We make garden equipment and mould our own plastics. Our dealers ask for a robotic lawn mower for family gardens, sold with its charging dock and a sun canopy over the dock.

1. Volume is 40,000 sets a year. Works cost is to stay under €220 a set, without the mains unit.
2. Our largest press takes 0.4 m² of projected area. Assembly is by hand with power screwdrivers, with no shimming or fitting.
3. It cuts a swath of at least 180 mm at 0.3 m/s or more. The owner sets the cutting height from 25 to 55 mm without tools, and changes the blade without tools.
4. It uses our contract battery pack: 18.5 V, 2.25 Ah, 92 x 66 x 19 mm, 260 g. One charge must last 0.66 h at an average draw of 62 W.
5. It returns to the dock and recharges unaided within 90 minutes, from our 27 V, 2.2 A mains unit. That unit's plug fits a 16 mm panel socket.
6. It stays inside the boundary wire that our installers lay.
7. It climbs 30% slopes on grass.
8. The mower weighs at most 10 kg, the whole set at most 15 kg. The mower passes a 480 mm gap. Docked, with the canopy shut, the set stays within 1,000 x 650 x 500 mm.
9. It turns away from an obstacle touched on any side at no more than 40 N.
10. The blade stands still within 2 s of the mower being lifted or of a stop control on top being pressed. EN 50636-2-107 applies.
11. People will lift it by its outer shell. That must not damage it.
12. It stays outdoors all season, in rain, sun and wet clippings.
13. The canopy opens with one hand and stays open.

**Design reasoning**

**Slope sets the balance**

At the 10 kg limit, a 30% slope with a rolling coefficient of 0.1 asks for 98 N x (0.287 + 0.096) = 38 N. Two driven wheels of 102 mm radius then need 1.9 Nm each. Driving all four wheels would double the motors, and the cost target rules that out. So two rear wheels drive and steer by their speeds, and two casters carry the nose.

The casters must stay on the ground while climbing. I estimate the centre of mass 58 mm ahead of the axle and 132 mm up. Rolling resistance takes about 10 mm of that lead, so the nose lifts at (58 − 10)/132 = 36%. The battery therefore lies in the nose, 161 mm ahead of the axle. Placed 100 mm behind the axle, it would cost 0.26 x 261/9 = 7.5 mm of lead and leave only 31%.

**One blade between the wheels**

The blade cuts 200 mm, and its tips stay 110 mm inside the hood's sides to keep feet away. With the same margin, a 300 mm blade makes the mower 521 mm wide, too wide for the gap. At 200 mm it is 421 mm wide.

A 70 W motor turns the blade directly at 4,450 rpm. The blade is 2 mm C45 steel, stamped, hardened and ground. It is cranked 12 mm, so that the hand nut ends 1 mm above the cutting plane. Its inertia is about 0.107 kg x (0.2 m)²/12 = 3.6 x 10⁻⁴ kg m². At 466 rad/s and 0.2 Nm of braking it stops in 0.8 s, or about 1 s with its carrier and rotor.

Two sprung catches on the carrier keep the hand nut from working loose. At speed they are pulled outward with an estimated 14 N each, which would draw them off the outside of a nut. They therefore sit inside the nut's rim, where speed presses them into its notches. By hand the nut turns past them at an estimated 2 Nm. Holes in its floor let clippings out.

**Drives that clear the deck**

A 42 mm gearmotor on the axle line would hang down to 81 mm above ground. The mowing deck passes there, with its top at 94.5 mm at the highest cut. A 17:68 spur stage lifts the motor by 42.5 mm and adds 4:1 to its 16:1 planetary head. Each wheel gets 2.5 Nm rated and 5 Nm peak, at 197°/s or 0.35 m/s.

At peak the tooth force is 5,000/34 = 147 N on an 8 mm face of module 1, about 60 MPa at the pinion's root. Common sintered steels endure about 150 MPa in bending, and cost less than cut gears. On the slope a wheel carries about 45 N, 39.5 mm outside the outer bearing. With bearings 20 mm apart, that one sees 45 x 59.5/20 = 134 N from the weight. Traction, tooth force and side force in a turn may treble that, to about 400 N, against a 6001's static rating of 2,360 N.

The gear cases are moulded in PA6-GF30, and their bearing seats are bored afterwards. Left and right drives are the same unit, so one set of tools serves both.

**Height in under one turn**

An M10 spindle would need 27 turns for 40 mm of travel. Instead, a dial turns a drum cam of two like acetal halves, and a pin on the motor cup rides between them. Nine heights, from 20 to 60 mm, lie 36° apart. Each is a level land, so the weight of the mowing unit cannot turn the dial back. The cup slides on two 8 mm rods.

**A hood that feels**

A front bumper would miss knocks from the side and rear. The whole hood therefore floats on four posts, each a close-wound spring with 22 N of initial tension. Its coils touch at a radius of 6 mm, so it opens at 22 N x 6 mm. The hood pushes 40.7 mm above its grip, so four posts yield at about 13 N. The hood then gives 10 mm.

When someone lifts the hood it rises 5 mm, and then the post heads carry the mower. The 7.2 kg below the hood puts about 19 N on each rear post, so an even lift leaves the springs closed. Three magnets in the hood act on sensors through the sealed lid and tell a bump from a lift.

**A dry box inside**

Battery and boards sit between a PP-GF30 tub and an ASA lid, on a 3 mm silicone cord squeezed by 23%. PP-GF30 takes up hardly any water and costs less than PA6-GF30, which I keep for the gear cases, the hinge, the contacts, the motor cup, the blade carrier and the hand nut. The coloured shells are ASA, which keeps its colour in the sun. Skirts, wheels and dock plates are PP. At 40,000 sets a year all of these are injection moulded, with drafted walls, mostly 2.5 to 3.2 mm thick.

A rubber bellows closes the opening round the moving motor cup. The stop key carries a magnet over a closed pocket, so the lid needs no hole there.

**Dock and canopy**

The plate measures 848 x 558 mm, or 0.47 m², more than the press takes. It is split into two lapped halves. A 2 mm steel plate would weigh 7.4 kg and break the 15 kg limit. Ribbed plastic with two steel bars of 20 x 5 mm, 0.27 kg each, carries the tower instead. Under about 6 Nm from the canopy, each bar sees 3,000/54 = 56 MPa at its countersunk screw holes. A mower that pushes with both motors at peak, 98 N at 146 mm above the plate, tips the tower the other way with 14 Nm. That is 7,150/54 = 132 MPa, against a yield of 355 MPa for S355 steel. The shock of docking comes on top and must still be worked out.

The tower's head leans over the mower's nose, which keeps the set 880 mm long. Two spring struts press with 75 N each at a lever of 15 mm. That gives 2.2 Nm, half of the shut canopy's estimated 4.5 Nm. At 70° a rod meets the ends of its slots, and the struts still push with 1.3 Nm.

A horn on the tower enters the nose and brings two 6 mm pins onto stainless spring contacts. It also stops the mower.

**Current and leads**

The peak is 6 A for the blade and 1.7 A for each wheel, 9.4 A together, behind a 10 A fuse. The blade motor's lead hangs in a loop for the height travel. The console's ribbon has a loop too, so that the lid can stand beside the tub while it is plugged in. Two coils in the nose pick up the boundary wire.

**Assembly and service**

Drives, cam and motor cup go into the tub and the posts onto it, then battery and boards, then the lid with its console. Dial, flap, casters, bellows, deck, blade and wheels follow. The hood comes last, on four screws reached from above. The blade comes off by its hand nut. The battery lies under the hood, the height dial and twelve lid screws.

**Check against the brief**

1. Volume: suits the tools chosen. Cost: not costed, so €220 isn't shown. Parts, moulding and labour must be priced before release. Shared left and right drives, paired like mouldings, sintered gears and PP serve it.
2. Press: met. The largest piece, the canopy, projects about 0.33 m². Assembly needs no shims or fitting, but the bearings and rods need a press, the magnets and pinions glue, and the casters welding. Whether these may stand beside the screwdrivers has to be asked.
3. Swath 200 mm, speed 0.35 m/s, height 20 to 60 mm, blade change by hand: met.
4. Run time: 18.5 x 2.25/62 = 0.67 h, only 2% above the target, and only if a new pack gives its full charge. To be tested. An aged pack will fall short. The brief names both this pack and a time that takes 98% of its charge, so I read the target as a new pack's. The buyer has yet to confirm that; if not, the pack or the draw must change.
5. Recharge: 68 minutes at 2 A plus taper, about 80. To be tested. The tower has the 16 mm socket.
6. Boundary wire: to be tested.
7. Slope: torque is met. Wet grass must give a grip of about 38/90 = 0.42, to be tested. The 36% limit leaves little room to lighten anything ahead of the axle.
8. Mower about 9 kg, set 13.5 kg, width 421 mm, docked size 880 x 558 x 416 mm: the sizes are met. The masses are estimates without wheel locks and canopy catch, and must be weighed with both.
9. Bump: 13 N to start and an estimated 30 N at most. To be tested. To stop the 7.2 kg below the hood within its 10 mm takes 7.2 x 0.35²/0.02 = 44 N. The posts give about half of that, so the wheels must brake with some 22 N at once; the sensors' delay must be worked into that.
10. Blade stop about 1 s, and the standard: to be tested.
11. Lifting: to be tested. An even lift leaves the springs closed, but a jerk or a lift by one edge opens them. The pull on their moulded threads must be worked out for both.
12. Weather: to be tested. Between the lid's screws I expect only about 12% squeeze on the cord after creep. If it leaks there, the lid needs more screws.
13. Canopy: about 3 N at its far edge lifts it, so opening with one hand is met. Staying open is missed. The struts hold it in still air, but with about 1 Nm to spare, under 3 N at its middle shuts it. A breeze of 5 m/s presses on its 0.33 m² with about 15 Pa x 0.33 m² = 5 N. The hinge needs a catch that holds the canopy both open and shut and lets go with one hand. That catch must still be worked out, and bracket, bars and pegs with it for the wind load.

Still open: wind may lift the shut canopy until it has that catch. The wheels brake only through shorted windings. These slow the mower on a slope but can't hold it, so standing still there is missed. Each wheel gear needs a latching lock, whose bolt, seat in the gear case and lead must still be worked out. It must take current only to switch, as the run time leaves just 18.5 x 2.25/0.66 − 62 = 1 W to spare. One trade-off: a strip of at least 110 mm stays uncut along walls. The hold of the catches in the blade's nut needs a test, also with wet clippings in its rim.

The model below has no wheel locks and no canopy catch. No set should be released before both are made and tested, and the nut's catches are tested too.

design.py (build123d, millimetres) builds the pieces and their assembly, and ends with product, the parts list, where each made piece names the folder of its shop programs. Part 1 of 4:

FILE: design.py
import functools
import math

from build123d import *

# x runs from the nose to the tail and is 0 at the drive axle. The mower's heights count from the studs of the dock plate.

GROUND = 10  # top of the dock plate's studs
DRAFT = math.tan(math.radians(1))
FINE_DRAFT = math.tan(math.radians(0.6))  # ribs, bosses and hidden walls
SIDES = (-1, 1)
WALL = 2.5
PILOT = {2.9: 2.3, 3.5: 2.8, 4.2: 3.3}  # holes for thread-forming screws

# ---- Hood, top panel and skirts
HOOD_WALL = 2.8
PANEL_BED = 3  # the hood runs on this far under the panel's face
SKIRT_LAP = 10  # the skirts overlap the hood's rim
SKIRT_BOTTOM = 45
ARCH_AT, ARCH_HALF, ARCH_RISE = (2, 105), 125, 111
WELL_FOOT, WELL_LIP = 212, 232
NOTCH_HALF, NOTCH_SILL = 72, 150
NOSE_Z, NOSE_HALF, NOSE_RISE = 144, 60, 17  # oval charging opening
SURROUND_BACK, SURROUND_SCREW = -332, (-337, 69)
FRONT_RIM_SCREWS = [(-365, 0, 100), (-344, 108, 108), (-258, 170, 118), (-149, 186, 146)]  # x, y and the height of the seat
REAR_RIM_SCREWS = [(146, 170, 152), (193, 112, 158)]
PANEL_SCREWS = [(-305, 38, 179), (-180, 84, 208), (20, 104, 228)]
HOOD_MAGNETS = [(-215, 0), (84, 114), (84, -114)]  # bump and lift sensing
MAGNET_Z = 181

# ---- Hood posts
POSTS = [(-286, 86, 113.5), (147, 118, 136.5)]  # x, y and the height of the seat
POST_FLANGE, POST_SPRING, POST_WIRE, POST_STUB, POST_BALL_Z, POST_BALL, POST_CHIN, POST_CROWN = 2.5, 30, 2, 8.3, 51.5, 15, 2, 5
SOCKET_D, SOCKET_UNDER, SOCKET_OVER, SOCKET_MOUTH, HOOD_LIFT = 19, 10, 18, 11.2, 5  # the hood rises until the heads meet the lips
HOOD_SCREW_WELL = 16
POST_TILT = 17  # the hood gives 10

# ---- Chassis
FLOOR, RIM, POD_FLOOR = 104, 145, 58
TUB_WALL, TUB_HALF, TUB_FRONT, TUB_STEP, TUB_BACK = 3.2, 147, -274, 118, 182
APRON_RIM = 122
LID_FOOT, LID_TOP, CONSOLE_TOP = 142, 176, 200
CORD, CORD_INSET, CORD_Z = 3, 1.6, 146.2
WELL_SEAT, WELL_TOP = 138, 140.5
CHASSIS_SCREWS = [(-256, 48, 18), (-223, 59, 11), (-177, 60, 11), (-63, 130, 11), (103, 126, 10), (146, 70, 22)]  # x, y and the width of the well
TUB_RIBS = [(3, 45), (3, 180), (5, -30), (5, 90)]  # which of these screws, and the way in which a rib carries its pull to the sealed wall
LID_RIBS = [*TUB_RIBS, (4, 0), (4, 120)]
VENT_X = 144
SEAL_NIBS = 24

# ---- Wheel drives
AXLE_Z, WHEEL_R, TREAD_R, WHEEL_RIM_R, LUGS = 102, 102, 98, 94, 18
MODULE, PINION_TEETH, GEAR_TEETH, PLANETARY = 1, 17, 68, 16
CENTRES = MODULE * (PINION_TEETH + GEAR_TEETH) / 2
CASE_Y, CASE_DEPTH, CASE_FLOOR = 118.5, 15, 3
COVER_Y, GEAR_Y = CASE_Y + CASE_DEPTH, CASE_Y + CASE_FLOOR
CASE_SCREWS = [(s * u, v) for s in SIDES for u, v in ((30, -31), (27, 36))]
MOUNT_SCREWS = [(-28, 0), (28, 0), (0, 28)]
MOUNT_PAD, SEAL_Y, SEAL_D, SEAL_SEAT, SPIGOT, SPIGOT_DEPTH, CLIP_WAY = 148, 146, 24, 6, 22, 1.7, 45  # seal 15 x 24 x 5 to DIN 3760
GEARMOTOR_D, GEARMOTOR_LENGTH, GEARMOTOR_HOLE = 42, 86, 12  # four M3 holes on a 34 circle
CASE_SEAT, COVER_SEAT = 25.94, 27.94  # bored for the outer rings of a 6000 and a 6001
SHAFT_END, WHEEL_Y, WHEEL_HUB, GEAR_FLATS, WHEEL_FLATS = 111, 158, 18, 10, 9
HUB_D, HUB_NECK, HUB_STEP = 29, 16, 2.5
TYRE_FROM, TYRE_TO = 3, 35
HOOK_X, HOOK_HALF, HOOK_CATCH, HOOK_TOP, HOOK_BARB = 56, 8, 2.7, 29, 0.8  # they hold the wheel cap

# ---- Casters
CASTER_X, CASTER_Y, CASTER_R, CASTER_HALF, TRAIL = -248, 97.5, 42.5, 22.5, 27
STEM_D, STEM_BEND, STEM_SIDE, STEM_CROWN, STEM_TOP, STEM_TIP = 14, 17.5, 37, 89, 174, -21
CASTER_HUB, CASTER_TUBE, BUSH_D, BUSH_FLANGE, RETAINER, STEM_COLLAR, STEM_THREAD = 16, 150, 18, 1.5, 1.3, 3, 22
CASTER_SEAT, CASTER_WELL = STEM_CROWN + STEM_BEND + STEM_COLLAR + BUSH_FLANGE, 23.4  # the lower bush sits in a well, above the stem's bend

# ---- Mowing unit, drawn at 40 mm
BLADE_X, CUT, CUT_HEIGHT, CUT_TRAVEL, BLADE_ANGLE = -61, 200, 40, 20, 57
BLADE_WIDTH, BLADE_T, BLADE_CRANK, BLADE_KNEE, BLADE_SLOPE, BLADE_BEND, BLADE_EDGE, DRIVE_PIN = 35, 2, 12, 57, 40, 4, 25, 47
BLADE_Z = CUT_HEIGHT + BLADE_CRANK
CARRIER_Z, CARRIER_H = BLADE_Z + BLADE_T, 11
DECK_Z, DECK_R, DECK_PLATE_R, DECK_BOTTOM, DECK_STEP = 68, 112, 104, 38, 4
CUP_Z, CUP_TOP, CUP_FRONT, CUP_D, CUP_FLOOR, CUFF_D, CUFF_H, CUFF_GAP = DECK_Z + WALL, 176.5, 134, 73, 3, 71, 4.5, 1.9
BLADE_MOTOR_D, BLADE_MOTOR_H, BLADE_MOTOR_HOLE = 60, 58, 16
GUIDE_X, GUIDE_Y, GUIDE_LENGTH, GUIDE_BORE, GUIDE_BUSH, GUIDE_SEAT = -18, 23, 34, 10, 8, 7.93
SCREW_X, SCREW_SEAT, SCREW_FOOT, SCREW_TOP, SCREW_FLAT, SPINDLE_HEX = 8, 123, 113, 218, 208, 10
SCREW_IN, SCREW_OUT, SCREW_HUB, SCREW_PLAY, LIFT_PIN = 18.8, 22.2, 37, 0.4, 5
HEIGHT_STEP, STEP_ANGLE, LAND, DIAL_OVERRUN = 5, 36, 10, 3  # nine heights from 20 to 60, each on a level land of so many degrees
HEIGHT_STEPS = range(-CUT_TRAVEL // HEIGHT_STEP, CUT_TRAVEL // HEIGHT_STEP + 1)
DIAL_END, LIFT_Z = HEIGHT_STEPS[-1] * STEP_ANGLE + DIAL_OVERRUN, SCREW_SEAT + SCREW_HUB - SCREW_PLAY / 2
COLLAR_D, COLLAR_BOTTOM, BELLOWS_WALL = 81, 99, 2.2
MOTOR_RING, RING_CORD, RING_GROOVE = 52, 1.5, 1.15  # O-ring under the blade motor

# ---- Console
FLAP_AXIS, FLAP_OPEN, CHEEK_Y, CHEEK_T = (-21, 236.5), 105, 27, 5.2  # the open flap leans on its stop past centre
KEY_X, KEY_TOP, KEY_FLANGE, KEY_TRAVEL, KEY_SPRING, KEY_COIL, KEY_WIRE = -60, 251, 233, 4, 30, 17, 1
KEY_HOUSING_TOP, KEY_HOUSING_SCREW, KEY_TIP = 238, (-66, 43), 199
DIAL_R, DIAL_BOTTOM, DIAL_TOP, DETENT_X, POINTER_T = 25, 204, 224, 53, 3
FLAP_MAGNET, FLAP_GAP = (114, 45), 0.3  # one magnet is the catch, its twin is read by the console board
RAIN_ELECTRODES = [(168, -42), (168, -32)]
DISPLAY_X, BUTTON_X, BUTTONS = 86, 127, [-30, -15, 0, 15, 30]
KEYMAT_FOOT, KEYMAT_SQUEEZE = 3.2, 0.45

# ---- Electrics
BOARD_T = 1.6
MAIN_AT, MAIN_SIZE, MAIN_HOLES = (83, 0, 139), (96, 172), [(u, s * 80) for u in (-43, 43) for s in SIDES]
MAIN_SOCKETS = {"left": ("Motor", -39, -52), "right": ("Motor", -39, 52), "blade": ("Blade", -39, 0), "battery": ("Battery", 39, -58), "charge": ("Power", -39, -26),
                "console": ("Ribbon", 41, 12), "front": ("Signal", -39, 26)}
CONSOLE_AT, CONSOLE_SIZE = (105, 0, 188.4), (96, 98)
CONSOLE_HOLES = [(u, s * v) for u, v in ((-43, 44), (43, 44), (6.5, 20), (39, 24)) for s in SIDES]  # the inner four hold the board against the keymat's foot
CONSOLE_SOCKETS = {"main": ("Ribbon", 39, 0), "rain": ("Rain", 39, -33), "right": ("Sensor", 6.5, 32.5), "front": ("Sensor", 6.5, 8), "stop": ("Sensor", 6.5, -8), "left": ("Sensor", 6.5, -32.5)}  # underneath
FRONT_AT, FRONT_SIZE, FRONT_HOLES = (-219, 0, 116), (42, 88), [(0, s * 38) for s in SIDES]
FRONT_SOCKETS, COILS = {"main": ("Signal", 15, 0)}, [(14, s * 36) for s in SIDES]
SENSOR_SIZE, SENSOR_HOLES, SENSOR_SOCKETS, SENSOR_DROP = (24, 38), [(0, s * 14) for s in SIDES], {"lead": ("Sensor", 8.5, 0)}, 8
SENSORS = [(KEY_X, 0, CONSOLE_TOP - WALL), *[(x, y, LID_TOP - WALL) for x, y in HOOD_MAGNETS]]
LEAD_D, LEAD_Y, LEAD_CLIPS = 3, 73, (-30, 45)  # the sensor leads run in clips under the lid
BATTERY_X, BATTERY_LENGTH, CELL, STRAP_Y = -161, 66, 18.6, 52  # it lies in the nose, to keep the casters down on a slope
BATTERY_Z = FLOOR + WALL + 2 + CELL / 2
PAD, PAD_T, WINDOW, WINDOW_T = (BATTERY_LENGTH, 92, 3), 3, (42, 72, 4), 0.75
CELLS = [k * (CELL - 0.2) for k in range(-2, 3)]
HOLDER_Z, HOLDER_SCREW, CONTACT_AT, PIN_D = 128, (-292, 47), (-288, 20), 6
GROMMET_HOLE, GROMMET_WALL = 8, 2.6
LUG_T, LUG_BARREL, LUG_D, CONTACT_LUG, PIN_LUG, RAIN_LUG = 0.5, 5, 3.2, 4.5, 8, 5.5  # the last three: from the screw to the barrel
PLUG_OUT = 4
# Each socket: its body across and along the row of pins, and its height.
SOCKETS = {"Motor": (7.4, 15.7, 9.9), "Blade": (9.6, 18, 12.8), "Battery": (9.6, 9.6, 12.8), "Power": (7.4, 6.7, 9.9), "Ribbon": (5.8, 37.4, 7), "Signal": (5.8, 12.4, 7),
           "Sensor": (5.8, 14.9, 7), "Rain": (5.8, 7.4, 7)}

# ---- Dock; its heights count from the floor
PLATE_FRONT, PLATE_SEAM, PLATE_BACK, PLATE_HALF, PLATE_TOP, PLATE_RAMP = -542, -40, 306, 279, 8, 16
PEG_HOLES, PEG_Y = (-497, 268), 228
STUD_PITCH, STUD, STUD_FRONT = 13, 6, -340
LAP_Y = (-190, -67, 67, 190)
DUCT_WIDTH, DUCT_HEIGHT, DRAIN_X, DRAIN_D = 8, 4, -455, 12  # the boundary wire runs under the centre line and up through the drain
BAR_Y, BAR_FROM, BAR_TO, BAR_WIDTH, BAR_T = 72, -500, -150, 20, 5  # steel bars in the front plate carry the canopy's moment
TOWER_SCREWS = [(x, s * BAR_Y) for x in (-486, -452) for s in SIDES]
TOWER_BACK, TOWER_TOP, TOWER_FACE, HORN_TIP, HORN_SCREW, PIN_TIP = -506, 243, -433, -330, 62, -299
HORN_FLANGE, HORN_PAD = -435.9, -435.4
HOLDER_TIP = -322  # here the horn stops the mower
BRACKET_SCREWS = [(x, s * 26) for x in (-383, -346) for s in SIDES]
BRACKET_HALF, ARM_HALF, SPRING_Y, ROD_D = 45, 41, 62, 6
HINGE_ROD, SPRING_ROD = 2 * BRACKET_HALF + 12, 2 * SPRING_Y + 14
CANOPY_AXIS, CANOPY_OPEN, LOW_ANCHOR, HIGH_ANCHOR = (-402, 267), 70, (-366, 255), (-284, 262)
CANOPY_STOP = (25, 3)  # radius and angle of the rod that ends the opening
CANOPY_PEG, CANOPY_SCREW, CANOPY_KNOB = (-358, 22, 311), (-250, 22, 364), (-117, 401, 412.4)  # x, y and seat; x, seat and head
DOCK_AT, DOCK_SIZE, DOCK_HOLES = (-412, 0, 219), (44, 124), [(u, s * 56) for u in (-15, 15) for s in SIDES]
DOCK_SOCKETS = {"inlet": ("Battery", -8, -18), "pins": ("Power", -8, 18)}  # underneath
INLET_Z, LOOP_TERMINAL = 34, (-15, -36)

# ---- Character lines. Each is the +y half of a closed line round the piece, as the control points (x, y, z) of a cubic spline.
SKIRT_LINE = [(-385, 0, 73), (-382, 62, 74), (-368, 123, 78), (-336, 165, 85), (-286, 186, 92), (-226, 199, 100), (-182, 206, 108), (-160, 208, 111),
              (-88, 213, 121), (-45, 214, 126), (50, 209, 134), (122, 199, 136), (174, 189, 134), (209, 158, 110), (225, 95, 95), (231, 0, 92)]
BELT = [(-381, 0, 108), (-378, 61, 110), (-364, 121, 116), (-333, 161, 121), (-284, 182, 127), (-225, 195, 135), (-182, 202, 140), (-160, 204, 142),
        (-88, 209, 147), (-45, 210, 150), (50, 205, 155), (121, 195, 158), (171, 185, 156), (205, 156, 137), (221, 94, 121), (227, 0, 118)]
SHOULDER = [(-377, 0, 117), (-374, 60, 119), (-359, 118, 125), (-328, 156, 130), (-280, 177, 136), (-223, 190, 143), (-180, 196, 160), (-158, 198, 171),
            (-87, 200, 211), (-44, 197, 230), (50, 188, 227), (120, 170, 208), (161, 155, 199), (189, 130, 194), (202, 85, 192), (207, 0, 192)]
SKIRT_STEP = [58, 58, 59, 62, 64, 68, 54, 50, 50, 50, 50, 50, 50, 50, 50, 50]  # height of the front skirt's step under each point
PANEL_EDGE = [(-360, 0, 170), (-356, 52, 161), (-340, 92, 152), (-310, 120, 159), (-266, 135, 167), (-214, 145, 175), (-176, 149, 179), (-158, 150, 186),
              (-82, 149, 227), (-50, 145, 238), (45, 139, 230), (104, 130, 221), (134, 117, 221), (144, 97, 222), (147, 60, 222), (149, 0, 222)]
PANEL_CREASE = [(-350, 0, 183), (-346, 47, 179), (-332, 83, 179), (-305, 106, 186), (-262, 119, 194), (-211, 127, 204), (-174, 130, 211), (-155, 131, 215),
                (-81, 130, 236), (-48, 128, 244), (44, 124, 239), (101, 118, 232), (124, 109, 230), (133, 92, 230), (136, 58, 230), (138, 0, 230)]
PANEL_CROWN = [(-250, 0, 215), (-247, 29, 214), (-238, 53, 214), (-221, 70, 216), (-194, 80, 221), (-162, 87, 227), (-136, 91, 232), (-121, 93, 236),
               (-72, 97, 248), (-36, 101, 252), (42, 106, 248), (96, 106, 240), (116, 101, 237), (124, 86, 237), (127, 55, 237), (129, 0, 237)]
CREST = [(-137, 0, 243), (-135, 11, 243), (-131, 21, 244), (-125, 30, 245), (-117, 37, 247), (-107, 44, 249), (-97, 49, 251), (-88, 53, 253),
         (-58, 64, 258), (-24, 74, 258), (40, 88, 254), (90, 94, 246), (107, 92, 243), (114, 80, 243), (117, 52, 243), (119, 0, 243)]
WELL = [(-112, 0), (-111, 8), (-108, 15), (-104, 22), (-99, 28), (-92, 33), (-85, 37), (-78, 40),
        (-52, 50), (-20, 59), (40, 72), (80, 78), (92, 77), (98, 68), (101, 46), (102, 0)]  # foot of the console well

CANOPY_RIM = [(-420, 0, 262), (-412, 90, 262), (-379, 190, 262), (-368, 213, 262), (-359, 219, 265), (-341, 222, 272), (-205, 239, 324), (-180, 241, 334), (-150, 241, 334),
              (40, 242, 334), (250, 229, 326), (270, 227, 325), (281, 219, 325), (292, 196, 324), (330, 95, 322), (342, 0, 322)]
CANOPY_EAVE = [(-417, 0, 303), (-409, 89, 306), (-376, 188, 316), (-365, 210, 320), (-357, 215, 322), (-339, 218, 328), (-208, 234, 372), (-184, 236, 380), (-152, 236, 380),
               (40, 238, 373), (248, 226, 353), (268, 224, 351), (279, 217, 350), (290, 194, 349), (328, 94, 346), (340, 0, 345)]
CANOPY_FIELD = [(-385, 0, 319), (-379, 55, 322), (-360, 108, 331), (-350, 122, 335), (-341, 128, 338), (-324, 132, 344), (-208, 149, 383), (-184, 152, 391), (-152, 153, 391),
                (40, 156, 387), (205, 148, 367), (226, 146, 364), (240, 140, 362), (254, 124, 360), (284, 62, 358), (293, 0, 357)]
CANOPY_STEP = [(-376, 0, 324), (-371, 52, 327), (-354, 101, 335), (-344, 114, 339), (-336, 119, 342), (-320, 123, 348), (-208, 140, 389), (-184, 143, 398), (-152, 144, 398),
               (40, 147, 393), (200, 139, 371), (220, 137, 368), (233, 132, 366), (246, 117, 364), (275, 59, 362), (284, 0, 361)]
CANOPY_CROWN = [(-310, 0, 355), (-307, 24, 356), (-299, 46, 360), (-293, 53, 363), (-287, 56, 365), (-276, 58, 370), (-208, 67, 399), (-184, 69, 409), (-152, 70, 409),
                (40, 72, 404), (160, 66, 386), (174, 65, 384), (183, 62, 382), (192, 54, 381), (208, 28, 379), (213, 0, 378)]
CANOPY_RIDGE = [(-246, 0, 385), (-245, 3, 385), (-244, 5, 386), (-242, 7, 387), (-239, 8, 388), (-234, 9, 390), (-208, 9, 402), (-184, 9, 413), (-152, 9, 413),
                (40, 9, 407), (115, 9, 395), (126, 9, 394), (132, 8, 393), (136, 6, 392), (139, 3, 392), (140, 0, 392)]

COVER_FOOT = [(-516, 0), (-516, 50), (-515, 96), (-504, 107), (-470, 107), (-400, 107), (-320, 107), (-292, 100), (-288, 50), (-288, 0)]
COVER_NECK = [(-485, 0, 200), (-485, 49, 200), (-482, 92, 200), (-472, 104, 200), (-452, 104, 204), (-398, 104, 218), (-323, 104, 220), (-296, 97, 218), (-292, 49, 218), (-292, 0, 218)]
COVER_BROW = [(-465, 0, 236), (-464, 45, 236), (-461, 84, 236), (-453, 97, 237), (-438, 99, 240), (-385, 101, 241), (-325, 101, 232), (-300, 94, 230), (-296, 47, 230), (-296, 0, 230)]
COVER_TOP = [(-448, 0), (-448, 36), (-446, 62), (-441, 72), (-430, 74), (-382, 76), (-340, 66), (-328, 56), (-324, 30), (-324, 0)]

FLAP_RIM = [(-56, 0), (-56, 20), (-54, 34), (-44, 40), (-8, 47), (45, 59), (106, 63), (148, 62), (163, 54), (165, 28), (165, 0)]
FLAP_BROW = [(-52, 0, 245), (-52, 18, 245), (-50, 30, 245), (-42, 36, 245), (-7, 43, 245), (45, 55, 241), (104, 59, 233), (140, 57, 224), (152, 49, 221), (156, 26, 222), (157, 0, 223)]
FLAP_CROWN = [(-38, 0, 248), (-38, 3, 248), (-37, 5, 248), (-33, 7, 248), (-4, 8, 249), (45, 9, 248), (100, 9, 241), (122, 8, 236), (128, 6, 234), (130, 3, 233), (130, 0, 233)]


# ---- Surfaces through character lines

def half_line(points):
    """The +y half of a closed cubic spline with these control points, in stretches of three spans."""
    p = [Vector(q) for q in points]
    p, edges = [Vector(p[1].X, -p[1].Y, p[1].Z), *p, Vector(p[-2].X, -p[-2].Y, p[-2].Z)], []
    on_line = lambda k: (p[k - 1] + p[k] * 4 + p[k + 1]) / 6
    for a in range(1, len(points), 3):
        b = min(a + 3, len(points))
        poles = [on_line(a), (p[a] * 2 + p[a + 1]) / 3, *p[a + 1:b], (p[b] * 2 + p[b - 1]) / 3, on_line(b)]
        edges.append(Edge.make_bspline(poles, [a] * 3 + list(range(a, b + 1)) + [b] * 3, 3))
    return Wire(edges)


def along(line, j):
    """The way a line runs at its point j."""
    return Vector(0, 1, 0) if j == 0 else Vector(0, -1, 0) if j == len(line) - 1 else (Vector(line[j + 1]) - Vector(line[j - 1])).normalized()


def shifted(line, inward=0.0, up=0.0, z=None):
    """A line moved inward in plan, and up or to one height."""
    out = []
    for j, p in enumerate(map(Vector, line)):
        t = along(line, j)
        n = Vector(t.Y, -t.X, 0).normalized()
        out.append(Vector(p.X, p.Y, p.Z + up if z is None else z) + n * inward)
    return out


def under(net, depth):
    """A net of (line, blend) that lies depth under the surface of this one."""
    lines, out = [[Vector(p) for p in line] for line, _ in net], []
    for k, line in enumerate(lines):
        moved = []
        for j, p in enumerate(line):
            bands = [(lines[i + 1][j] - lines[i][j]).cross(along(line, j)).normalized() for i in (k - 1, k) if 0 <= i < len(lines) - 1]
            moved.append(p - (bands[0] + bands[-1]) * (depth / max(1 + bands[0].dot(bands[-1]), 0.7)))
        out.append((moved, net[k][1]))
    return out


def sheet(net):
    """The faces through a net of (line, blend): straight from line to line, and blended over that length at each."""
    lines, runs = [[Vector(p) for p in line] for line, _ in net], []
    for k, (line, (_, blend)) in enumerate(zip(lines, net)):
        if not blend:
            runs.append([line])
            continue
        rows = []
        for a, p, b in zip(lines[k - 1], line, lines[k + 1]):
            leg = min(blend, 0.47 * (a - p).length, 0.47 * (b - p).length)
            u, v = (a - p).normalized() * leg, (b - p).normalized() * leg
            rows.append((p + u, p + (u + v) / 4, p + v))
        runs.append(list(zip(*rows)))
    runs = [[half_line(line) for line in run] for run in runs]
    faces = [face for run in runs if len(run) > 1 for face in Shell.make_loft(run).faces()]
    faces += [face for a, b in zip(runs, runs[1:]) for face in Shell.make_loft([a[-1], b[0]], ruled=True).faces()]
    return faces + [face.mirror(Plane.XZ) for face in faces]


def skin(net):
    """The solid inside a net whose first and last lines are level."""
    ends = [half_line(net[k][0]) for k in (0, -1)]
    return Solid(Shell([*sheet(net), *[Face(Wire([*end.edges(), *end.mirror(Plane.XZ).edges()])) for end in ends]])).fix()


def toward(line, other, step):
    """A line moved that far toward another."""
    return [Vector(p) + (Vector(q) - Vector(p)).normalized() * step for p, q in zip(line, other)]


def shell_between(outer, inner):
    """The wall between two nets."""
    return Solid(Shell(sheet([*outer, *inner[::-1], outer[0]]))).fix()


# ---- Drafted features

def outline(corners, inset=0.0, z=0.0):
    """A closed wire through corners (x, y) or (x, y, radius), moved inward by inset."""
    points, runs = [Vector(c[0], c[1], z) for c in corners], []
    turn = math.copysign(1, sum(a.cross(b).Z for a, b in zip(points, points[1:] + points[:1])))
    for before, p, after, corner in zip(points[-1:] + points, points, points[1:] + points[:1], corners):
        u, v = (p - before).normalized(), (after - p).normalized()
        p = p + Vector(-u.Y - v.Y, u.X + v.X) * (turn * inset / (1 + u.dot(v)))
        if len(corner) == 2:
            runs.append([p])
            continue
        radius, half = max(corner[2] - inset * math.copysign(1, u.cross(v).Z * turn), 0.3), math.acos(u.dot(v)) / 2
        runs.append([p - u * radius * math.tan(half), p + (v - u).normalized() * radius * (1 / math.cos(half) - 1), p + v * radius * math.tan(half)])
    edges = []
    for run, following in zip(runs, runs[1:] + runs[:1]):
        edges += [Edge.make_three_point_arc(*run)] if len(run) > 1 else []
        edges.append(Edge.make_line(run[-1], following[0]))
    return Wire(edges)


def both_sides(half):
    """The corners of a whole outline, from those on its +y side."""
    return [*half, *[(c[0], -c[1], *c[2:]) for c in half[::-1] if c[1]]]


def pairs(spots):
    """Each spot and its twin across the centre line."""
    return [(p[0], s * p[1], *p[2:]) for p in spots for s in (SIDES if p[1] else (1,))]


def rect(x0, x1, y0, y1, *radius):
    return [(x0, y0, *radius), (x1, y0, *radius), (x1, y1, *radius), (x0, y1, *radius)]


def between(*wires):
    """A solid that runs straight from each outline to the next."""
    faces = [Face(wires[0]), Face(wires[-1])]
    for first, second in zip(wires, wires[1:]):
        for a, b in zip(first.edges(), second.edges()):
            straight = a.geom_type == GeomType.LINE and abs((a % 0).cross(b % 0).length) < 1e-7
            faces.append(Face(Wire.make_polygon([a @ 0, a @ 1, b @ 1, b @ 0])) if straight else Shell.make_loft([Wire([a]), Wire([b])], ruled=True).face())
    return Solid(Shell(faces)).fix()


def block(corners, z0, z1, inset=0.0, draft=DRAFT):
    """The outline at z0, narrowing toward z1 by its draft."""
    if not draft:
        return Solid.extrude(Face(outline(corners, inset, z0)), (0, 0, z1 - z0))
    return between(outline(corners, inset, z0), outline(corners, inset + abs(z1 - z0) * draft, z1))


def across(corners, y0, y1, inset=0.0):
    """A side profile (x, z) drawn across from y0 to y1."""
    return Solid.extrude(Plane.XZ.offset(-y0) * Face(outline(corners, inset)), (0, y1 - y0, 0))


def cone(x, y, tip, root, d, draft=FINE_DRAFT):
    """An upright boss or cored hole, d across at its tip and wider at its root."""
    return Solid.make_cone(d / 2, d / 2 + abs(root - tip) * draft, abs(root - tip), Plane((x, y, tip), z_dir=(0, 0, root - tip)))


def bar(a, b, d):
    """A round bar or bore from a to b."""
    return Solid.make_cylinder(d / 2, (Vector(b) - Vector(a)).length, Plane(a, z_dir=Vector(b) - Vector(a)))


def bore(x, y, z0, z1, d):
    return bar((x, y, z0), (x, y, z1), d)


def pilot(x, y, mouth, bottom, size):
    """The cored hole for a thread-forming screw of that size."""
    return cone(x, y, bottom, mouth, PILOT[size] + 0.1 - 2 * abs(mouth - bottom) * FINE_DRAFT)


def rib(a, b, tip, root, t=1.4):
    """An upright rib from a to b in plan, t thick at its tip."""
    a, b = Vector(a), Vector(b)
    n = Vector(0, 0, 1).cross(b - a).normalized() * t / 2
    return block([(p.X, p.Y) for p in (a - n, b - n, b + n, a + n)], tip, root, draft=-FINE_DRAFT)


def turned(profile):
    """A solid of revolution about z, from corners (r, z)."""
    return Solid.revolve(Plane.XZ * Face(outline(profile)), 360, Axis.Z)


def helix_turn(profile, lead):
    """One right-handed turn of a groove, from corners (r, z)."""
    return Solid.sweep(Plane.XZ * Face(outline(profile)), Wire([Edge.make_helix(lead, lead, profile[0][0])]), is_frenet=True)


def polar(r, degrees):
    return r * math.cos(math.radians(degrees)), r * math.sin(math.radians(degrees))


def lobed(count, crest, valley, round_crest, round_valley, start=0):
    """The corners of a hand grip with that many lobes."""
    return [(*polar(valley if k % 2 else crest, start + 180 * k / count), round_valley if k % 2 else round_crest) for k in range(2 * count)]


def flatted(d, across_flats, z0, z1, one=False, draft=0.0):
    """A round bore with two flats that face x, or with one; it may widen toward z1."""
    left = -d if one else -across_flats / 2
    right = across_flats - d / 2 if one else across_flats / 2
    return (cone(0, 0, z0, z1, d, draft) if draft else bore(0, 0, z0, z1, d)) & block(rect(left, right, -d, d), z0, z1, draft=-draft)


def strip(path, t, radius, width):
    """A bent strip along y, from the corners (x, z) of its upper face, which runs toward -x."""
    points, upper, lower = [Vector(p) for p in path], [], []
    for k, p in enumerate(points):
        u, v = (p - points[k - 1] if k else points[1] - p).normalized(), (points[k + 1] - p if k < len(points) - 1 else p - points[k - 1]).normalized()
        q, bend = p + Vector(-u.Y - v.Y, u.X + v.X) * (t / (1 + u.dot(v))), u.cross(v).Z
        upper.append((p.X, p.Y, radius + t * (bend > 0)) if abs(bend) > 1e-6 else (p.X, p.Y))
        lower.append((q.X, q.Y, radius + t * (bend < 0)) if abs(bend) > 1e-6 else (q.X, q.Y))
    return across(upper + lower[::-1], -width / 2, width / 2)


def cut(*tools):
    add(list(tools), mode=Mode.SUBTRACT)


# ---- Hood, top panel, skirts and nose surround

HOOD_RIM = shifted(SKIRT_LINE, HOOD_WALL, -SKIRT_LAP)
FLANK = [(HOOD_RIM, 0), (BELT, 4), (SHOULDER, 9), (PANEL_EDGE, 0)]
TOP = [(PANEL_EDGE, 0), (PANEL_CREASE, 6), (PANEL_CROWN, 60), (CREST, 7), (shifted(WELL, -3, z=WELL_LIP), 0), (shifted(WELL, z=WELL_FOOT), 0)]
NOTCH_WINDOW = [(60, WELL_FOOT + 1), (112, WELL_FOOT + 1), (150, 192), (196, 192), (197.5, 120), (60, 120)]  # where the chassis shows through the notch


def hood_net(depth):
    """The hood's lines, depth under its face."""
    flank, top = under(FLANK, depth), under(TOP, PANEL_BED + depth)
    edge = toward(flank[3][0], flank[2][0], depth * 2.5)
    return [(shifted(HOOD_RIM, depth), 0), *flank[1:3], (edge, 0), *top[:5], (shifted(WELL, -PANEL_BED - depth, z=WELL_FOOT), 0)]


@functools.cache
def hood_room(depth):
    """All that lies more than depth under the hood's face."""
    net = hood_net(depth)
    return skin([(shifted(net[0][0], z=0), 0), *net, (shifted(net[-1][0], 1, z=WELL_FOOT - 1), 0)])


def wheel_arches(grow=0.0):
    arch = Face(Wire([Edge.make_ellipse(ARCH_HALF + grow, ARCH_RISE + grow, Plane((ARCH_AT[0], 0, ARCH_AT[1]), x_dir=(1, 0, 0), z_dir=(0, 1, 0)))]))
    return [Solid.extrude(Pos(0, s * 145) * arch, (0, s * 100, 0)) for s in SIDES]


def notch(grow=0.0):
    """The rear notch in which the console stands."""
    section = [(-NOTCH_HALF, 270), (3 - NOTCH_HALF, NOTCH_SILL, 14), (NOTCH_HALF - 3, NOTCH_SILL, 14), (NOTCH_HALF, 270)]
    return Solid.extrude(Plane.YZ.offset(85 + grow) * Face(outline(section, -grow)), (170, 0, 0))


def oval(x0, x1, grow=0.0, flare=0.0):
    """The charging opening from x0 to x1; it may flare toward the nose."""
    at = lambda x: grow + (SURROUND_BACK - x) * flare
    return Solid.make_loft([Wire([Edge.make_ellipse(NOSE_HALF + at(x), NOSE_RISE + at(x), Plane((x, 0, NOSE_Z), x_dir=(0, 1, 0), z_dir=(1, 0, 0)))]) for x in (x0, x1)], ruled=True)


def at_rim(x, y):
    """The point of the skirt line that is nearest in plan, and the way inward from it."""
    p = min(rim_points(), key=lambda q: math.hypot(q.X - x, q.Y - abs(y)))
    p = Vector(p.X, math.copysign(p.Y, y), p.Z)
    return p, Vector(x - p.X, y - p.Y).normalized()


@functools.cache
def rim_points():
    return half_line(SKIRT_LINE).positions([k / 800 for k in range(801)])


def socket_seats():
    """x, y and the height of the ledge against which each post's socket is screwed."""
    return [(x, y, z + POST_BALL_Z + SOCKET_OVER) for x, y, z in pairs(POSTS)]


def socket_plan(r, back):
    """A U that is round toward the nose and ends square at back."""
    return both_sides([(-r, r, r - 0.1), (back, r)])


def hood_screw_wells(grow=0.0):
    return [cone(x, y, z + WALL - grow, 270, HOOD_SCREW_WELL + 2 * grow) for x, y, z in socket_seats()]


def hood_wells(grow=0.0):
    """The wells that take the panel's bosses and the heads of the hood screws."""
    return [*[cone(x, y, z - grow, 270, 9.4 + 2 * grow) for x, y, z in pairs(PANEL_SCREWS)], *hood_screw_wells(grow)]


def make_hood():
    rim_ribs = [(-352, 70), (-322, 135), (-290, 158), (-212, 175), (-178, 181), (174, 148), (200, 84)]
    sleeve = socket_plan(SOCKET_D / 2, POST_BALL / 2)
    with BuildPart() as inside:
        for x, y, z in pairs(FRONT_RIM_SCREWS + REAR_RIM_SCREWS):
            p, way = at_rim(x, y)
            add([cone(x, y, z, 220, 8), rib((x, y), (p.X, p.Y), z + 1, 220)])
        add([cone(x, y, NOSE_Z + 1.5, 200, 7) for x, y in pairs([SURROUND_SCREW])])
        add([Pos(x, y, z - SOCKET_OVER) * block(sleeve, -SOCKET_UNDER, 100, -2, -FINE_DRAFT) for x, y, z in socket_seats()])
        add([cone(x, y, z - WALL, 270, 14) for x, y, z in pairs(PANEL_SCREWS)])
        add([cone(x, y, MAGNET_Z, 270, 13) for x, y in HOOD_MAGNETS])
        for x, y in pairs(rim_ribs):
            p, way = at_rim(x, y)
            add(rib((p.X, p.Y), (p.X + way.X * 17, p.Y + way.Y * 17), p.Z - 4, 220, 1.1))
        add([rib((-390, y), (-373, y), 70, 126, 1.1) for y in range(-21, 22, 6)])  # combs that stiffen nose and tail
        add([rib((235, y), (211, y), 88, NOTCH_SILL - 1, 1.1) for y in range(-54, 55, 6)])
        cut(*[pilot(x, y, z, z + 34, 4.2) for x, y, z in pairs(FRONT_RIM_SCREWS + REAR_RIM_SCREWS)], *[pilot(x, y, NOSE_Z + 1.5, NOSE_Z + 28, 3.5) for x, y in pairs([SURROUND_SCREW])],
            *[bore(x, y, MAGNET_Z, MAGNET_Z + 4, 10.1) for x, y in HOOD_MAGNETS], *[cone(x, y, 270, MAGNET_Z + 4, 6.8) for x, y in HOOD_MAGNETS],
            *[Pos(x, y, z - SOCKET_OVER) * block(sleeve, -SOCKET_UNDER, SOCKET_OVER, -0.15, FINE_DRAFT) for x, y, z in socket_seats()])
        add(notch(HOOD_WALL) - across(NOTCH_WINDOW, -90, 90))
    inner = hood_net(HOOD_WALL)
    ends = lambda box: box.min.Z < 1 or abs(box.min.Z - WELL_FOOT + 1) < 0.1 and box.max.Z < WELL_FOOT + 0.1
    lining = [face for face in (hood_room(HOOD_WALL) - inside.part).faces() if not ends(face.bounding_box(optimal=False))]
    with BuildPart() as hood:
        add(Solid(Shell([*sheet([inner[0], *hood_net(0), inner[-1]]), *lining])).fix())
        cut(*wheel_arches(), notch(), oval(-400, -345, 0.1, FINE_DRAFT), *hood_wells(), *[bore(x, y, z - 4, z + 1, 4.6) for x, y, z in pairs(PANEL_SCREWS)],
            *[bore(x, y, z - 1, z + 4, 3.9) for x, y, z in socket_seats()])
    return hood.part


def panel_net(depth):
    net = under(TOP, depth)[:5]
    return [(toward(net[0][0], net[1][0], 0.5), 0), *net[1:]]


@functools.cache
def panel_room(depth):
    net = panel_net(depth)
    return skin([(shifted(net[0][0], z=140), 0), *net, (shifted(net[-1][0], 1, z=220), 0)])


def make_top_panel():
    with BuildPart() as bosses:
        add([cone(x, y, z, 270, 8) for x, y, z in pairs(PANEL_SCREWS)])
        cut(*[pilot(x, y, z, z + 28, 4.2) for x, y, z in pairs(PANEL_SCREWS)])
        add(panel_room(WALL / 2), mode=Mode.INTERSECT)
    with BuildPart() as panel:
        add(shell_between(panel_net(0), panel_net(WALL)))
        add(bosses.part)
        cut(notch(0.3), *hood_screw_wells()[:2])
    return panel.part


SKIRT_ENDS = {True: [(-420, 20), (-100, 20), (-122, 76, 120), (-123, 160), (-420, 160)], False: [(260, 20), (112, 20), (127, 82, 120), (128, 160), (260, 160)]}  # side views


def skirt_net(front, depth):
    """A skirt's lines from its bottom edge up. The front one has a step, the rear one tucks under."""
    top = (shifted(SKIRT_LINE, depth), 0)
    if not front:
        return [(shifted(SKIRT_LINE, depth + 11, z=SKIRT_BOTTOM), 0), (shifted(SKIRT_LINE, depth + 0.3, -SKIRT_LAP - 12), 11), top]
    step = [(x, y, z) for (x, y, _), z in zip(SKIRT_LINE, SKIRT_STEP)]
    over_step = [shifted(step, depth + (p[2] - q[2]) * DRAFT, 1.5)[j] for j, (p, q) in enumerate(zip(SKIRT_LINE, step))]
    return [(shifted(step, depth + 3.4, z=SKIRT_BOTTOM), 0), (shifted(step, depth + 2.8, -2), 0), (over_step, 0), top]


@functools.cache
def skirt_room(front, depth):
    net = skirt_net(front, depth)
    return skin([*net[:-1], (shifted(net[-1][0], z=170), 0)])


def skirt_stays(front):
    """For each rim screw: its place, the plane of the web that ties its tube to the wall, the web's lower edge in that plane, and its top."""
    for x, y, z in pairs(FRONT_RIM_SCREWS if front else REAR_RIM_SCREWS):
        p, way = at_rim(x, y)
        reach, top = math.hypot(x - p.X, y - p.Y), p.Z - SKIRT_LAP - 2
        foot, wall = max(top - 18, SKIRT_BOTTOM + 3), (4.5 if front else 14.2)
        yield (x, y, z), Plane((p.X, p.Y, 0), x_dir=way, z_dir=(0, 0, 1)), [(-2, SKIRT_BOTTOM + 0.8), (wall, SKIRT_BOTTOM + 0.8), (reach - 8, foot), (reach, foot)], top


def skirt_web(reach, top, bottom):
    return rib((-1, 0), (reach - 1, 0), top, bottom, 1.8)


def skirt(front):
    with BuildPart() as stays:
        for (x, y, z), plane, edge, top in skirt_stays(front):
            add(plane * (skirt_web(edge[-1][0], top, SKIRT_BOTTOM) & across([*edge, (edge[-1][0], top + 1), (-2, top + 1)], -5, 5)))
        add(skirt_room(front, WALL / 2), mode=Mode.INTERSECT)
        for (x, y, z), plane, edge, top in skirt_stays(front):
            add(cone(x, y, z, edge[-1][1], 12.4))
            cut(cone(x, y, z - WALL, edge[-1][1] - 1, 8.8), bore(x, y, z - 4, z + 1, 4.6))
    with BuildPart() as band:
        add(shell_between(skirt_net(front, 0), skirt_net(front, WALL)))
        add(across(SKIRT_ENDS[front], -250, 250), mode=Mode.INTERSECT)
        add(stays.part)
    return band.part


def make_front_skirt():
    return skirt(True)


def make_rear_skirt():
    return skirt(False)


def make_nose_surround():
    x, y = SURROUND_SCREW
    with BuildPart() as surround:
        add(oval(-390, SURROUND_BACK, 0.35, -FINE_DRAFT))
        add(hood_room(0.6), mode=Mode.INTERSECT)
        add(Plane.YZ * block(rect(-y - 6, y + 6, NOSE_Z - 1, NOSE_Z + 1.5), SURROUND_BACK, x - 6, draft=FINE_DRAFT))
        cut(oval(-392, SURROUND_BACK + 1, -2.4, FINE_DRAFT), *[bore(x, s * y, NOSE_Z - 2, NOSE_Z + 2, 3.9) for s in SIDES])
    return surround.part


# ---- Hood posts: a foot, a close-wound spring that bends, a head with a flat chin, and a socket that is screwed into the hood

def post_stub(z, way):
    """A threaded stub on a shoulder at z. The spring's coils are screwed onto it, and grip its root."""
    turn = helix_turn([(5.05, -0.53), (5.46, -0.96), (5.46, 0.96), (5.05, 0.53)], POST_WIRE)
    with BuildPart() as stub:
        add(turned([(r, z + way * h) for r, h in ((0, 0), (5.42, 0), (5.42, POST_STUB - 1.7), (4.3, POST_STUB), (0, POST_STUB))]))
        cut(*[Pos(0, 0, z + POST_WIRE * (k + 0.5)) * turn for k in (range(-2, 4) if way > 0 else range(-5, 1))])
    return stub.part


def make_post_foot():
    with BuildPart() as foot:
        add([turned([(0, 0), (9.5, 0), (9.5, POST_FLANGE - 0.2), (7, POST_FLANGE), (0, POST_FLANGE)]), post_stub(POST_FLANGE, 1)])
        cut(pilot(0, 0, 0, POST_FLANGE + POST_STUB, 4.2))
    return foot.part


def make_post_spring():
    inside, outside = (helix_turn([(gap, -0.05), (crest, -0.72), (crest, 0.72), (gap, 0.05)], POST_WIRE) for gap, crest in ((5.55, 4.9), (6.45, 7.1)))
    with BuildPart() as spring:
        add(turned(rect(5, 7, 0, POST_SPRING)))
        cut(*[Pos(0, 0, z) * turn for z in range(-POST_WIRE, POST_SPRING + POST_WIRE, POST_WIRE) for turn in (inside, outside)])
    return spring.part


def make_post_head():  # z is 0 on the spring's end
    """Its rim and its crown are balls about one centre, so it rocks in the socket; the chin carries the mower when that is lifted by its hood."""
    ball, r = POST_BALL_Z - POST_FLANGE - POST_SPRING, POST_BALL / 2
    with BuildPart() as head:
        with Locations((0, 0, ball)):
            Sphere(r)
        add(turned([(0, ball - POST_CHIN - 0.2), (r + 1, ball - POST_CHIN + 0.05), (r + 1, ball + POST_CHIN - 0.1), (0, ball + POST_CHIN + 0.5)]), mode=Mode.INTERSECT)
        add(Pos(0, 0, ball) * (Solid.make_sphere(POST_CROWN) & bore(0, 0, 0, r, POST_BALL)))
        add([turned([(0, 0), (7, 0), (7, 2), (4.6, 3), (3.2, 9), (3.2, ball), (0, ball)]), post_stub(0, -1)])
        cut(cone(0, 0, ball + 2.5, -POST_STUB, 3.2))
    return head.part


def socket_room(r, z0, z1, reach=SOCKET_D):
    """A pocket in the post socket that opens toward the tail, with draft that way."""
    plan = both_sides([(-r, r, r - 0.1), (reach, r + (r + reach) * FINE_DRAFT)])
    return block(plan, z0 - 1, z1 + 1, draft=0) & across([(-r - 1, z0 + (r + 1) * FINE_DRAFT), (reach, z0 - reach * FINE_DRAFT), (reach, z1 + reach * FINE_DRAFT), (-r - 1, z1 - (r + 1) * FINE_DRAFT)], -r - 2, r + 2)


def make_post_socket():  # z is 0 at the centre of the head
    """It is slid sideways over the head; its sleeve in the hood then shuts the open side."""
    lip, mouth = -POST_CHIN - HOOD_LIFT, SOCKET_MOUTH / 2
    with BuildPart() as socket:
        add([block(socket_plan(SOCKET_D / 2, POST_BALL / 2), -SOCKET_UNDER, POST_CROWN + WALL, draft=FINE_DRAFT), cone(0, 0, SOCKET_OVER, POST_CROWN + 1, 7.4)])
        cut(socket_room(POST_BALL / 2 + 0.05, lip, POST_CROWN), between(*[outline(socket_plan(mouth, SOCKET_D), -flare, z) for flare, z in ((1.2, -SOCKET_UNDER), (-0.1, lip + 0.25))]),
            pilot(0, 0, SOCKET_OVER, POST_CROWN + WALL, 3.5))
    return socket.part


# ---- Lower and upper chassis

TUB_PLAN = both_sides([(TUB_FRONT, 74, 16), (-150, 74, 20), (-84, 110, 12), (-84, TUB_HALF, 20), (TUB_STEP, TUB_HALF, 16), (TUB_STEP, 98, 5), (TUB_BACK - 4, 98, 20), (TUB_BACK, 0, 600)])
FRONT_APRON = both_sides([(-320, 16, 3), (-327.6, 27, 3), (-325, 56, 150), (-304, 110, 90), (-279, 141, 40), (-257, 152, 4), (-279, 116, 5), (-264, 111, 20), (-231, 113, 14), (-231, 60)])
BUMPER = both_sides([(-320, 16, 3), (-327.6, 27, 3), (-325, 56, 150), (-304, 110, 90), (-279, 141, 40), (-268, 146.5), (-269.1, 144.3), (-277.4, 139.1, 37.5), (-301.8, 108.7, 87.5), (-322.5, 55.5, 147.5),
                     (-325, 27.7, 0.6), (-317.5, 16.8, 5.5)])
APRON_RIBS = [((-323, 52), (-315, 50)), ((-314, 80), (-306.5, 77)), ((-300, 111), (-293.5, 106.5)), ((-283, 133), (-277.5, 127.5))]
KEEL = rect(-233, -165, -7, 7, 5)
REAR_APRON = both_sides([(110, 136), (156, 134, 18), (174, 92)])
CONSOLE_PLAN = both_sides([(-106, 47, 36), (45, 61, 200), (158, 63.6, 20)])  # the flap overhangs its end, as a finger lip
KEYMAT_PLAN = rect(-9, 9, BUTTONS[0] - 8, BUTTONS[-1] + 8, 3)


def tub_inner_face(z):
    """Where the inside of the side wall lies at that height."""
    return TUB_HALF - TUB_WALL + (z - FLOOR) * FINE_DRAFT


def grommet_spots():
    """Where the charging leads enter the front wall, level with their lugs."""
    z = CONTACT_SEAT + CONTACT_T + LUG_D / 2
    return [(TUB_FRONT + (z - FLOOR) * FINE_DRAFT, s * CONTACT_AT[1], z) for s in SIDES]


def pods(inset, bottom, top):
    """The U-shaped sump that holds the gear cases."""
    plan = lambda ramp: both_sides([(ramp, 104, 6), (-17, 106.5, 20), (-46, 114.5, 5), (-46, TUB_HALF, 6), (TUB_STEP, TUB_HALF, 16)])
    return between(outline(plan(78), inset + (FLOOR - bottom) * FINE_DRAFT, bottom), outline(plan(60), inset + (FLOOR - top) * FINE_DRAFT, top))


def tub_wells(grow=0.0):
    """The screw wells and the seats of posts and casters that open downward."""
    wells = [cone(x, y, WELL_SEAT + grow, POD_FLOOR - 1 if abs(y) > 100 and x > 0 else FLOOR - 1, d + 2 * grow) for x, y, d in pairs(CHASSIS_SCREWS)]
    wells += [cone(CASTER_X, s * CASTER_Y, CASTER_SEAT + grow, FLOOR - 1, CASTER_WELL + 2 * grow) for s in SIDES]
    return wells + [cone(x, y, z - WALL + grow, FLOOR - 1, 24 + 2 * grow) for x, y, z in pairs(POSTS)]


def screw_ribs(ribs, tip, root, t, room):
    """The ribs from the chassis screws to the wall, trimmed to that room."""
    ends = [(*CHASSIS_SCREWS[k][:2], *polar(45, way)) for k, way in ribs]
    return [rib((x, s * y), (x + u, s * (y + v)), tip, root, t) & room for x, y, u, v in ends for s in SIDES]


def tub_bosses():
    """x, y, top and screw size of the bosses on the floor."""
    boards = [(at[0] + u, at[1] + v, at[2], 3.5) for at, holes in ((MAIN_AT, MAIN_HOLES), (FRONT_AT, FRONT_HOLES)) for u, v in holes]
    return [*boards, *[(BATTERY_X, s * STRAP_Y, BATTERY_Z + CELL / 2, 4.2) for s in SIDES], *[(x, y, HOLDER_Z, 3.5) for x, y in pairs([HOLDER_SCREW])]]

def make_lower_chassis():
    deck, sump, guide_top = FLOOR + WALL, POD_FLOOR + TUB_WALL, CUP_TOP - GUIDE_LENGTH - CUT_TRAVEL - 1
    waist, pack_end, pack_side = (CASTER_SEAT + CASTER_TUBE) / 2, BATTERY_LENGTH / 2 + 1.3, CELLS[-1] + CELL / 2 + 1.2
    with BuildPart() as tub:
        add(block(TUB_PLAN, FLOOR, RIM, draft=FINE_DRAFT))
        add(pods(0, POD_FLOOR, FLOOR))
        add([block(FRONT_APRON, FLOOR, deck, draft=0), block(REAR_APRON, FLOOR, deck, draft=0) & block(rect(TUB_STEP - 20, 200, -140, 140), FLOOR, deck, draft=0)])
        add(block(BUMPER, deck, APRON_RIM, draft=FINE_DRAFT))
        add(block(BUMPER, FLOOR, FLOOR - WALL, draft=0.1))
        add([rib((a[0], s * a[1]), (b[0], s * b[1]), FLOOR - 2, FLOOR + 1) for a, b in APRON_RIBS for s in SIDES])
        add(block(KEEL, FLOOR, FLOOR - WALL, draft=0.6))
        add([cone(x, y, z, FLOOR, 29) for x, y, z in pairs(POSTS)])
        add([rib((x, y), end, z - 3, FLOOR + 1, 2) for x, y, z in pairs(POSTS[1:]) for end in ((x, y * 0.8), (TUB_STEP - 2, y))])
        cut(block(TUB_PLAN, deck, RIM + 1, TUB_WALL - WALL * FINE_DRAFT, -FINE_DRAFT), pods(TUB_WALL, sump, deck), block(KEEL, deck, FLOOR + 0.2, 0.8, 0.6))
        add([cone(x, y, WELL_TOP, POD_FLOOR + 1 if abs(y) > 100 and x > 0 else FLOOR + 1, d + 4.6) for x, y, d in pairs(CHASSIS_SCREWS)])
        add(screw_ribs(TUB_RIBS, WELL_TOP - 1, FLOOR + 1, 1.8, block(TUB_PLAN, FLOOR, RIM, 1, 0)))
        add([cone(CASTER_X, s * CASTER_Y, top, FLOOR + 1, d + 4.6) for s in SIDES for top, d in ((CASTER_TUBE, BUSH_D), (CASTER_SEAT + WALL, CASTER_WELL))])
        add([rib((CASTER_X, s * 72), (CASTER_X, s * (CASTER_Y - 8)), LID_FOOT - 4, FLOOR + 1, 1.8) for s in SIDES])
        add([cone(x, y, top, FLOOR + 1, 2 * size) for x, y, top, size in tub_bosses()])
        add([cone(GUIDE_X, s * GUIDE_Y, guide_top, FLOOR + 1, 13) for s in SIDES])
        add([rib((GUIDE_X, s * GUIDE_Y), (SCREW_X, 0), guide_top - 3, FLOOR + 1, 2) for s in SIDES])
        add(cone(SCREW_X, 0, SCREW_SEAT, FLOOR + 1, 15))
        add(cone(BLADE_X, 0, COLLAR_BOTTOM, FLOOR + 1, COLLAR_D))
        add([rib((-14, s * 62), (14, s * 62), AXLE_Z + CENTRES - GEARMOTOR_D / 2 - 0.1, FLOOR + 1, 2) for s in SIDES])  # the gearmotors rest here
        add([rib((BATTERY_X + t * pack_end, s * 12), (BATTERY_X + t * pack_end, s * 42), BATTERY_Z - 3, FLOOR + 1, 1.6) for s in SIDES for t in SIDES])  # the battery's cradle
        add([rib((BATTERY_X - 28, s * pack_side), (BATTERY_X + 28, s * pack_side), BATTERY_Z + 2, FLOOR + 1, 1.6) for s in SIDES])
        add([bar((0, s * (TUB_HALF - 2), AXLE_Z), (0, s * (SEAL_Y + SEAL_SEAT), AXLE_Z), 29) for s in SIDES])
        add([bar((u, s * (TUB_HALF - 2), AXLE_Z + v), (u, s * MOUNT_PAD, AXLE_Z + v), 10) for s in SIDES for u, v in MOUNT_SCREWS])
        cut(*tub_wells())
        add([Pos(x, y) * rib(polar(6.5, a), polar(13, a), FLOOR + 2, z - 1, 1.2) for x, y, z in pairs(POSTS) for a in range(0, 360, 90)])
        cut(*[bore(x, y, WELL_SEAT - 1, RIM, 4.6) for x, y, _ in pairs(CHASSIS_SCREWS)], *[bore(x, y, z - 4, z + 1, 4.6) for x, y, z in pairs(POSTS)],
            *[pilot(x, y, top, deck, size) for x, y, top, size in tub_bosses()], *[cone(CASTER_X, s * CASTER_Y, waist, z, BUSH_D - (CASTER_TUBE - CASTER_SEAT) * FINE_DRAFT) for s in SIDES for z in (CASTER_SEAT, CASTER_TUBE)],
            *[bore(GUIDE_X, s * GUIDE_Y, deck, guide_top, GUIDE_SEAT) for s in SIDES], cone(SCREW_X, 0, deck, SCREW_SEAT, 8.05),
            cone(BLADE_X, 0, COLLAR_BOTTOM - 1, deck + 1, COLLAR_D - 5), bore(VENT_X, 0, FLOOR, deck, 20), block(rect(-312, -279, -38, 38, 3), FLOOR, deck, draft=0))
        seat = turned([(0, -4), (SPIGOT / 2, -4), (SPIGOT / 2, 0), (SEAL_D / 2, 0), (SEAL_D / 2, SEAL_SEAT - 1), (SEAL_D / 2 + 0.36, SEAL_SEAT), (0, SEAL_SEAT)])  # with a lead-in of 20 degrees
        cut(*[Plane((0, s * SEAL_Y, AXLE_Z), z_dir=(0, s, 0)) * seat for s in SIDES], *[bar((u, s * 142, AXLE_Z + v), (u, s * 160, AXLE_Z + v), 4.6) for s in SIDES for u, v in MOUNT_SCREWS],
            *[bar((x - 1, y, z), (x + 4, y, z), GROMMET_HOLE) for x, y, z in grommet_spots()])
    return tub.part


def lid_body(inset, bottom=LID_FOOT):
    """The upper chassis as a solid, inset under its face."""
    with BuildPart() as roof:
        add(between(*[outline(TUB_PLAN, CORD_INSET + 1.9 + inset + step, z) for step, z in ((0, bottom), (0.6, LID_TOP - 4 - 0.6 * inset), (4 - 0.4 * inset, LID_TOP - inset))]))
        add(between(*[outline(CONSOLE_PLAN, inset + step, z) for step, z in ((0, LID_TOP - 6), (0.5, CONSOLE_TOP - inset))]))
    return roof.part


def lid_bosses():
    """x, y, tip, roof and screw size of the bosses that hang in the upper chassis."""
    sensors = [(x + u, y + v, z - SENSOR_DROP, z, 2.9) for x, y, z in SENSORS for u, v in SENSOR_HOLES]
    console = [(CONSOLE_AT[0] + u, v, CONSOLE_AT[2] + BOARD_T, CONSOLE_TOP - WALL, 2.9) for u, v in CONSOLE_HOLES]
    return [*sensors, *console, *[(x, y, WELL_TOP, LID_TOP - WALL, 4.2) for x, y, _ in pairs(CHASSIS_SCREWS)]]


def lid_sockets():
    """The blind holes for screws that come from above."""
    return [*pairs([KEY_HOUSING_SCREW]), (DETENT_X, 0)]


def lead_clips():
    """Where a sensor lead is pressed in between two jaws, and the way it runs there."""
    return [*[(x, s * LEAD_Y, 0) for x in LEAD_CLIPS for s in SIDES], (KEY_X + 4, -LEAD_Y + 14, 90), (-95, LEAD_Y, 0)]


def pointer_stop(side):
    """The rib on the lid that the dial's pointer meets."""
    stop = rib((DIAL_R - 4, side * POINTER_T), (DIAL_R + 3, side * POINTER_T), CONSOLE_TOP + 3, CONSOLE_TOP - 1, POINTER_T - 0.06)
    return Location((SCREW_X, 0, 0), (0, 0, 180 + side * DIAL_END)) * stop


def make_upper_chassis():
    roof, plunger, pit = CORD_Z + CORD / 2 - 0.4, CONSOLE_TOP - WALL, KEY_TIP - KEY_TRAVEL - 0.3
    catch = (FLAP_MAGNET[0], -FLAP_MAGNET[1])
    with BuildPart() as lid:
        add([lid_body(0), block(TUB_PLAN, LID_FOOT, roof + 2.2, CORD_INSET - 3.9)])
        cut(lid_body(WALL, LID_FOOT - 1), block(TUB_PLAN, LID_FOOT - 1, roof, CORD_INSET - 1.95, FINE_DRAFT) - block(TUB_PLAN, LID_FOOT - 1, roof, CORD_INSET + 1.95, -FINE_DRAFT))
        add([cone(x, y, tip, top + 1, 2 * size) for x, y, tip, top, size in lid_bosses()])
        add(screw_ribs(LID_RIBS, LID_FOOT + 1, LID_TOP - 1, 1.1, lid_body(1)))
        add([cone(x, y, CONSOLE_TOP - 11.5, plunger + 1, 6.4) for x, y in lid_sockets()])
        add([cone(SCREW_X, 0, SCREW_FLAT - 0.3, plunger + 1, 14), cone(KEY_X, 0, CONSOLE_TOP + 12, plunger + 1, 13), cone(KEY_X, 0, pit - 2.2, plunger + 1, 13.2), cone(*catch, CONSOLE_TOP - 5, plunger + 1, 9.4)])
        add([rib((DETENT_X - 4, s * 4.8), (DETENT_X + 4, s * 4.8), CONSOLE_TOP + 1.2, plunger + 1) for s in SIDES])  # they keep the detent spring from turning
        add([pointer_stop(s) for s in SIDES])
        add([Location((x, y, 0), (0, 0, way)) * rib((-3, s * (LEAD_D / 2 + 0.7)), (3, s * (LEAD_D / 2 + 0.7)), LID_TOP - WALL - 7, LID_TOP - 1) for x, y, way in lead_clips() for s in SIDES])
        frame = CONSOLE_AT[2] + BOARD_T + KEYMAT_FOOT - KEYMAT_SQUEEZE  # it seals on the keymat's foot
        add(Pos(BUTTON_X, 0) * (block(KEYMAT_PLAN, frame, plunger + 1, -1.6, -DRAFT) - block(KEYMAT_PLAN, frame, plunger + 1, -0.2)))
        cut(*[pilot(x, y, tip, top + 1, size) for x, y, tip, top, size in lid_bosses()], *[pilot(x, y, CONSOLE_TOP, CONSOLE_TOP - 10, 2.9) for x, y in lid_sockets()],
            cone(SCREW_X, 0, plunger, SCREW_FLAT, 8.15), bore(SCREW_X, 0, SCREW_FLAT - 2.5, SCREW_FLAT, 10.4), cone(KEY_X, 0, pit, CONSOLE_TOP + 13, 9.5),
            block(rect(DISPLAY_X - 15, DISPLAY_X + 15, -29, 29, 2), plunger, CONSOLE_TOP, draft=0), *[bore(BUTTON_X, y, plunger, CONSOLE_TOP, 10.6) for y in BUTTONS],
            bore(*catch, CONSOLE_TOP - 3, CONSOLE_TOP, 6.1), *[bore(x, y, LID_TOP - WALL, LID_TOP, 3.2) for x, y in RAIN_ELECTRODES])
        # The height scale: the longer the tick, the higher the cut.
        cut(*[Location((SCREW_X, 0, 0), (0, 0, 180 - k * STEP_ANGLE)) * block(rect(DIAL_R + 6, DIAL_R + 11 + 0.75 * k, -0.5, 0.5), CONSOLE_TOP - 0.4, CONSOLE_TOP, draft=0) for k in HEIGHT_STEPS])
    return lid.part


def make_chassis_seal():
    path = outline(TUB_PLAN, CORD_INSET, CORD_Z)
    with BuildPart() as seal:
        with BuildSketch(Plane(path @ 0, z_dir=path % 0)):
            Circle(CORD / 2)
        sweep(path=path)
        for k in range(SEAL_NIBS):  # nibs wedge it in the lid's groove
            at, way = path @ ((k + 0.5) / SEAL_NIBS), (path % ((k + 0.5) / SEAL_NIBS)).cross(Vector(0, 0, 1))
            add(bar(at - way * 2.15, at + way * 2.15, 1.8))
    return seal.part


# ---- Wheel drive. Each piece stands on its axis, with z pointing outward and y up.

CASE_PLAN = [(-39, -39, 37), (39, -39, 37), (39, 18, 30), (21, 67, 18), (-21, 67, 18), (-39, 18, 30)]
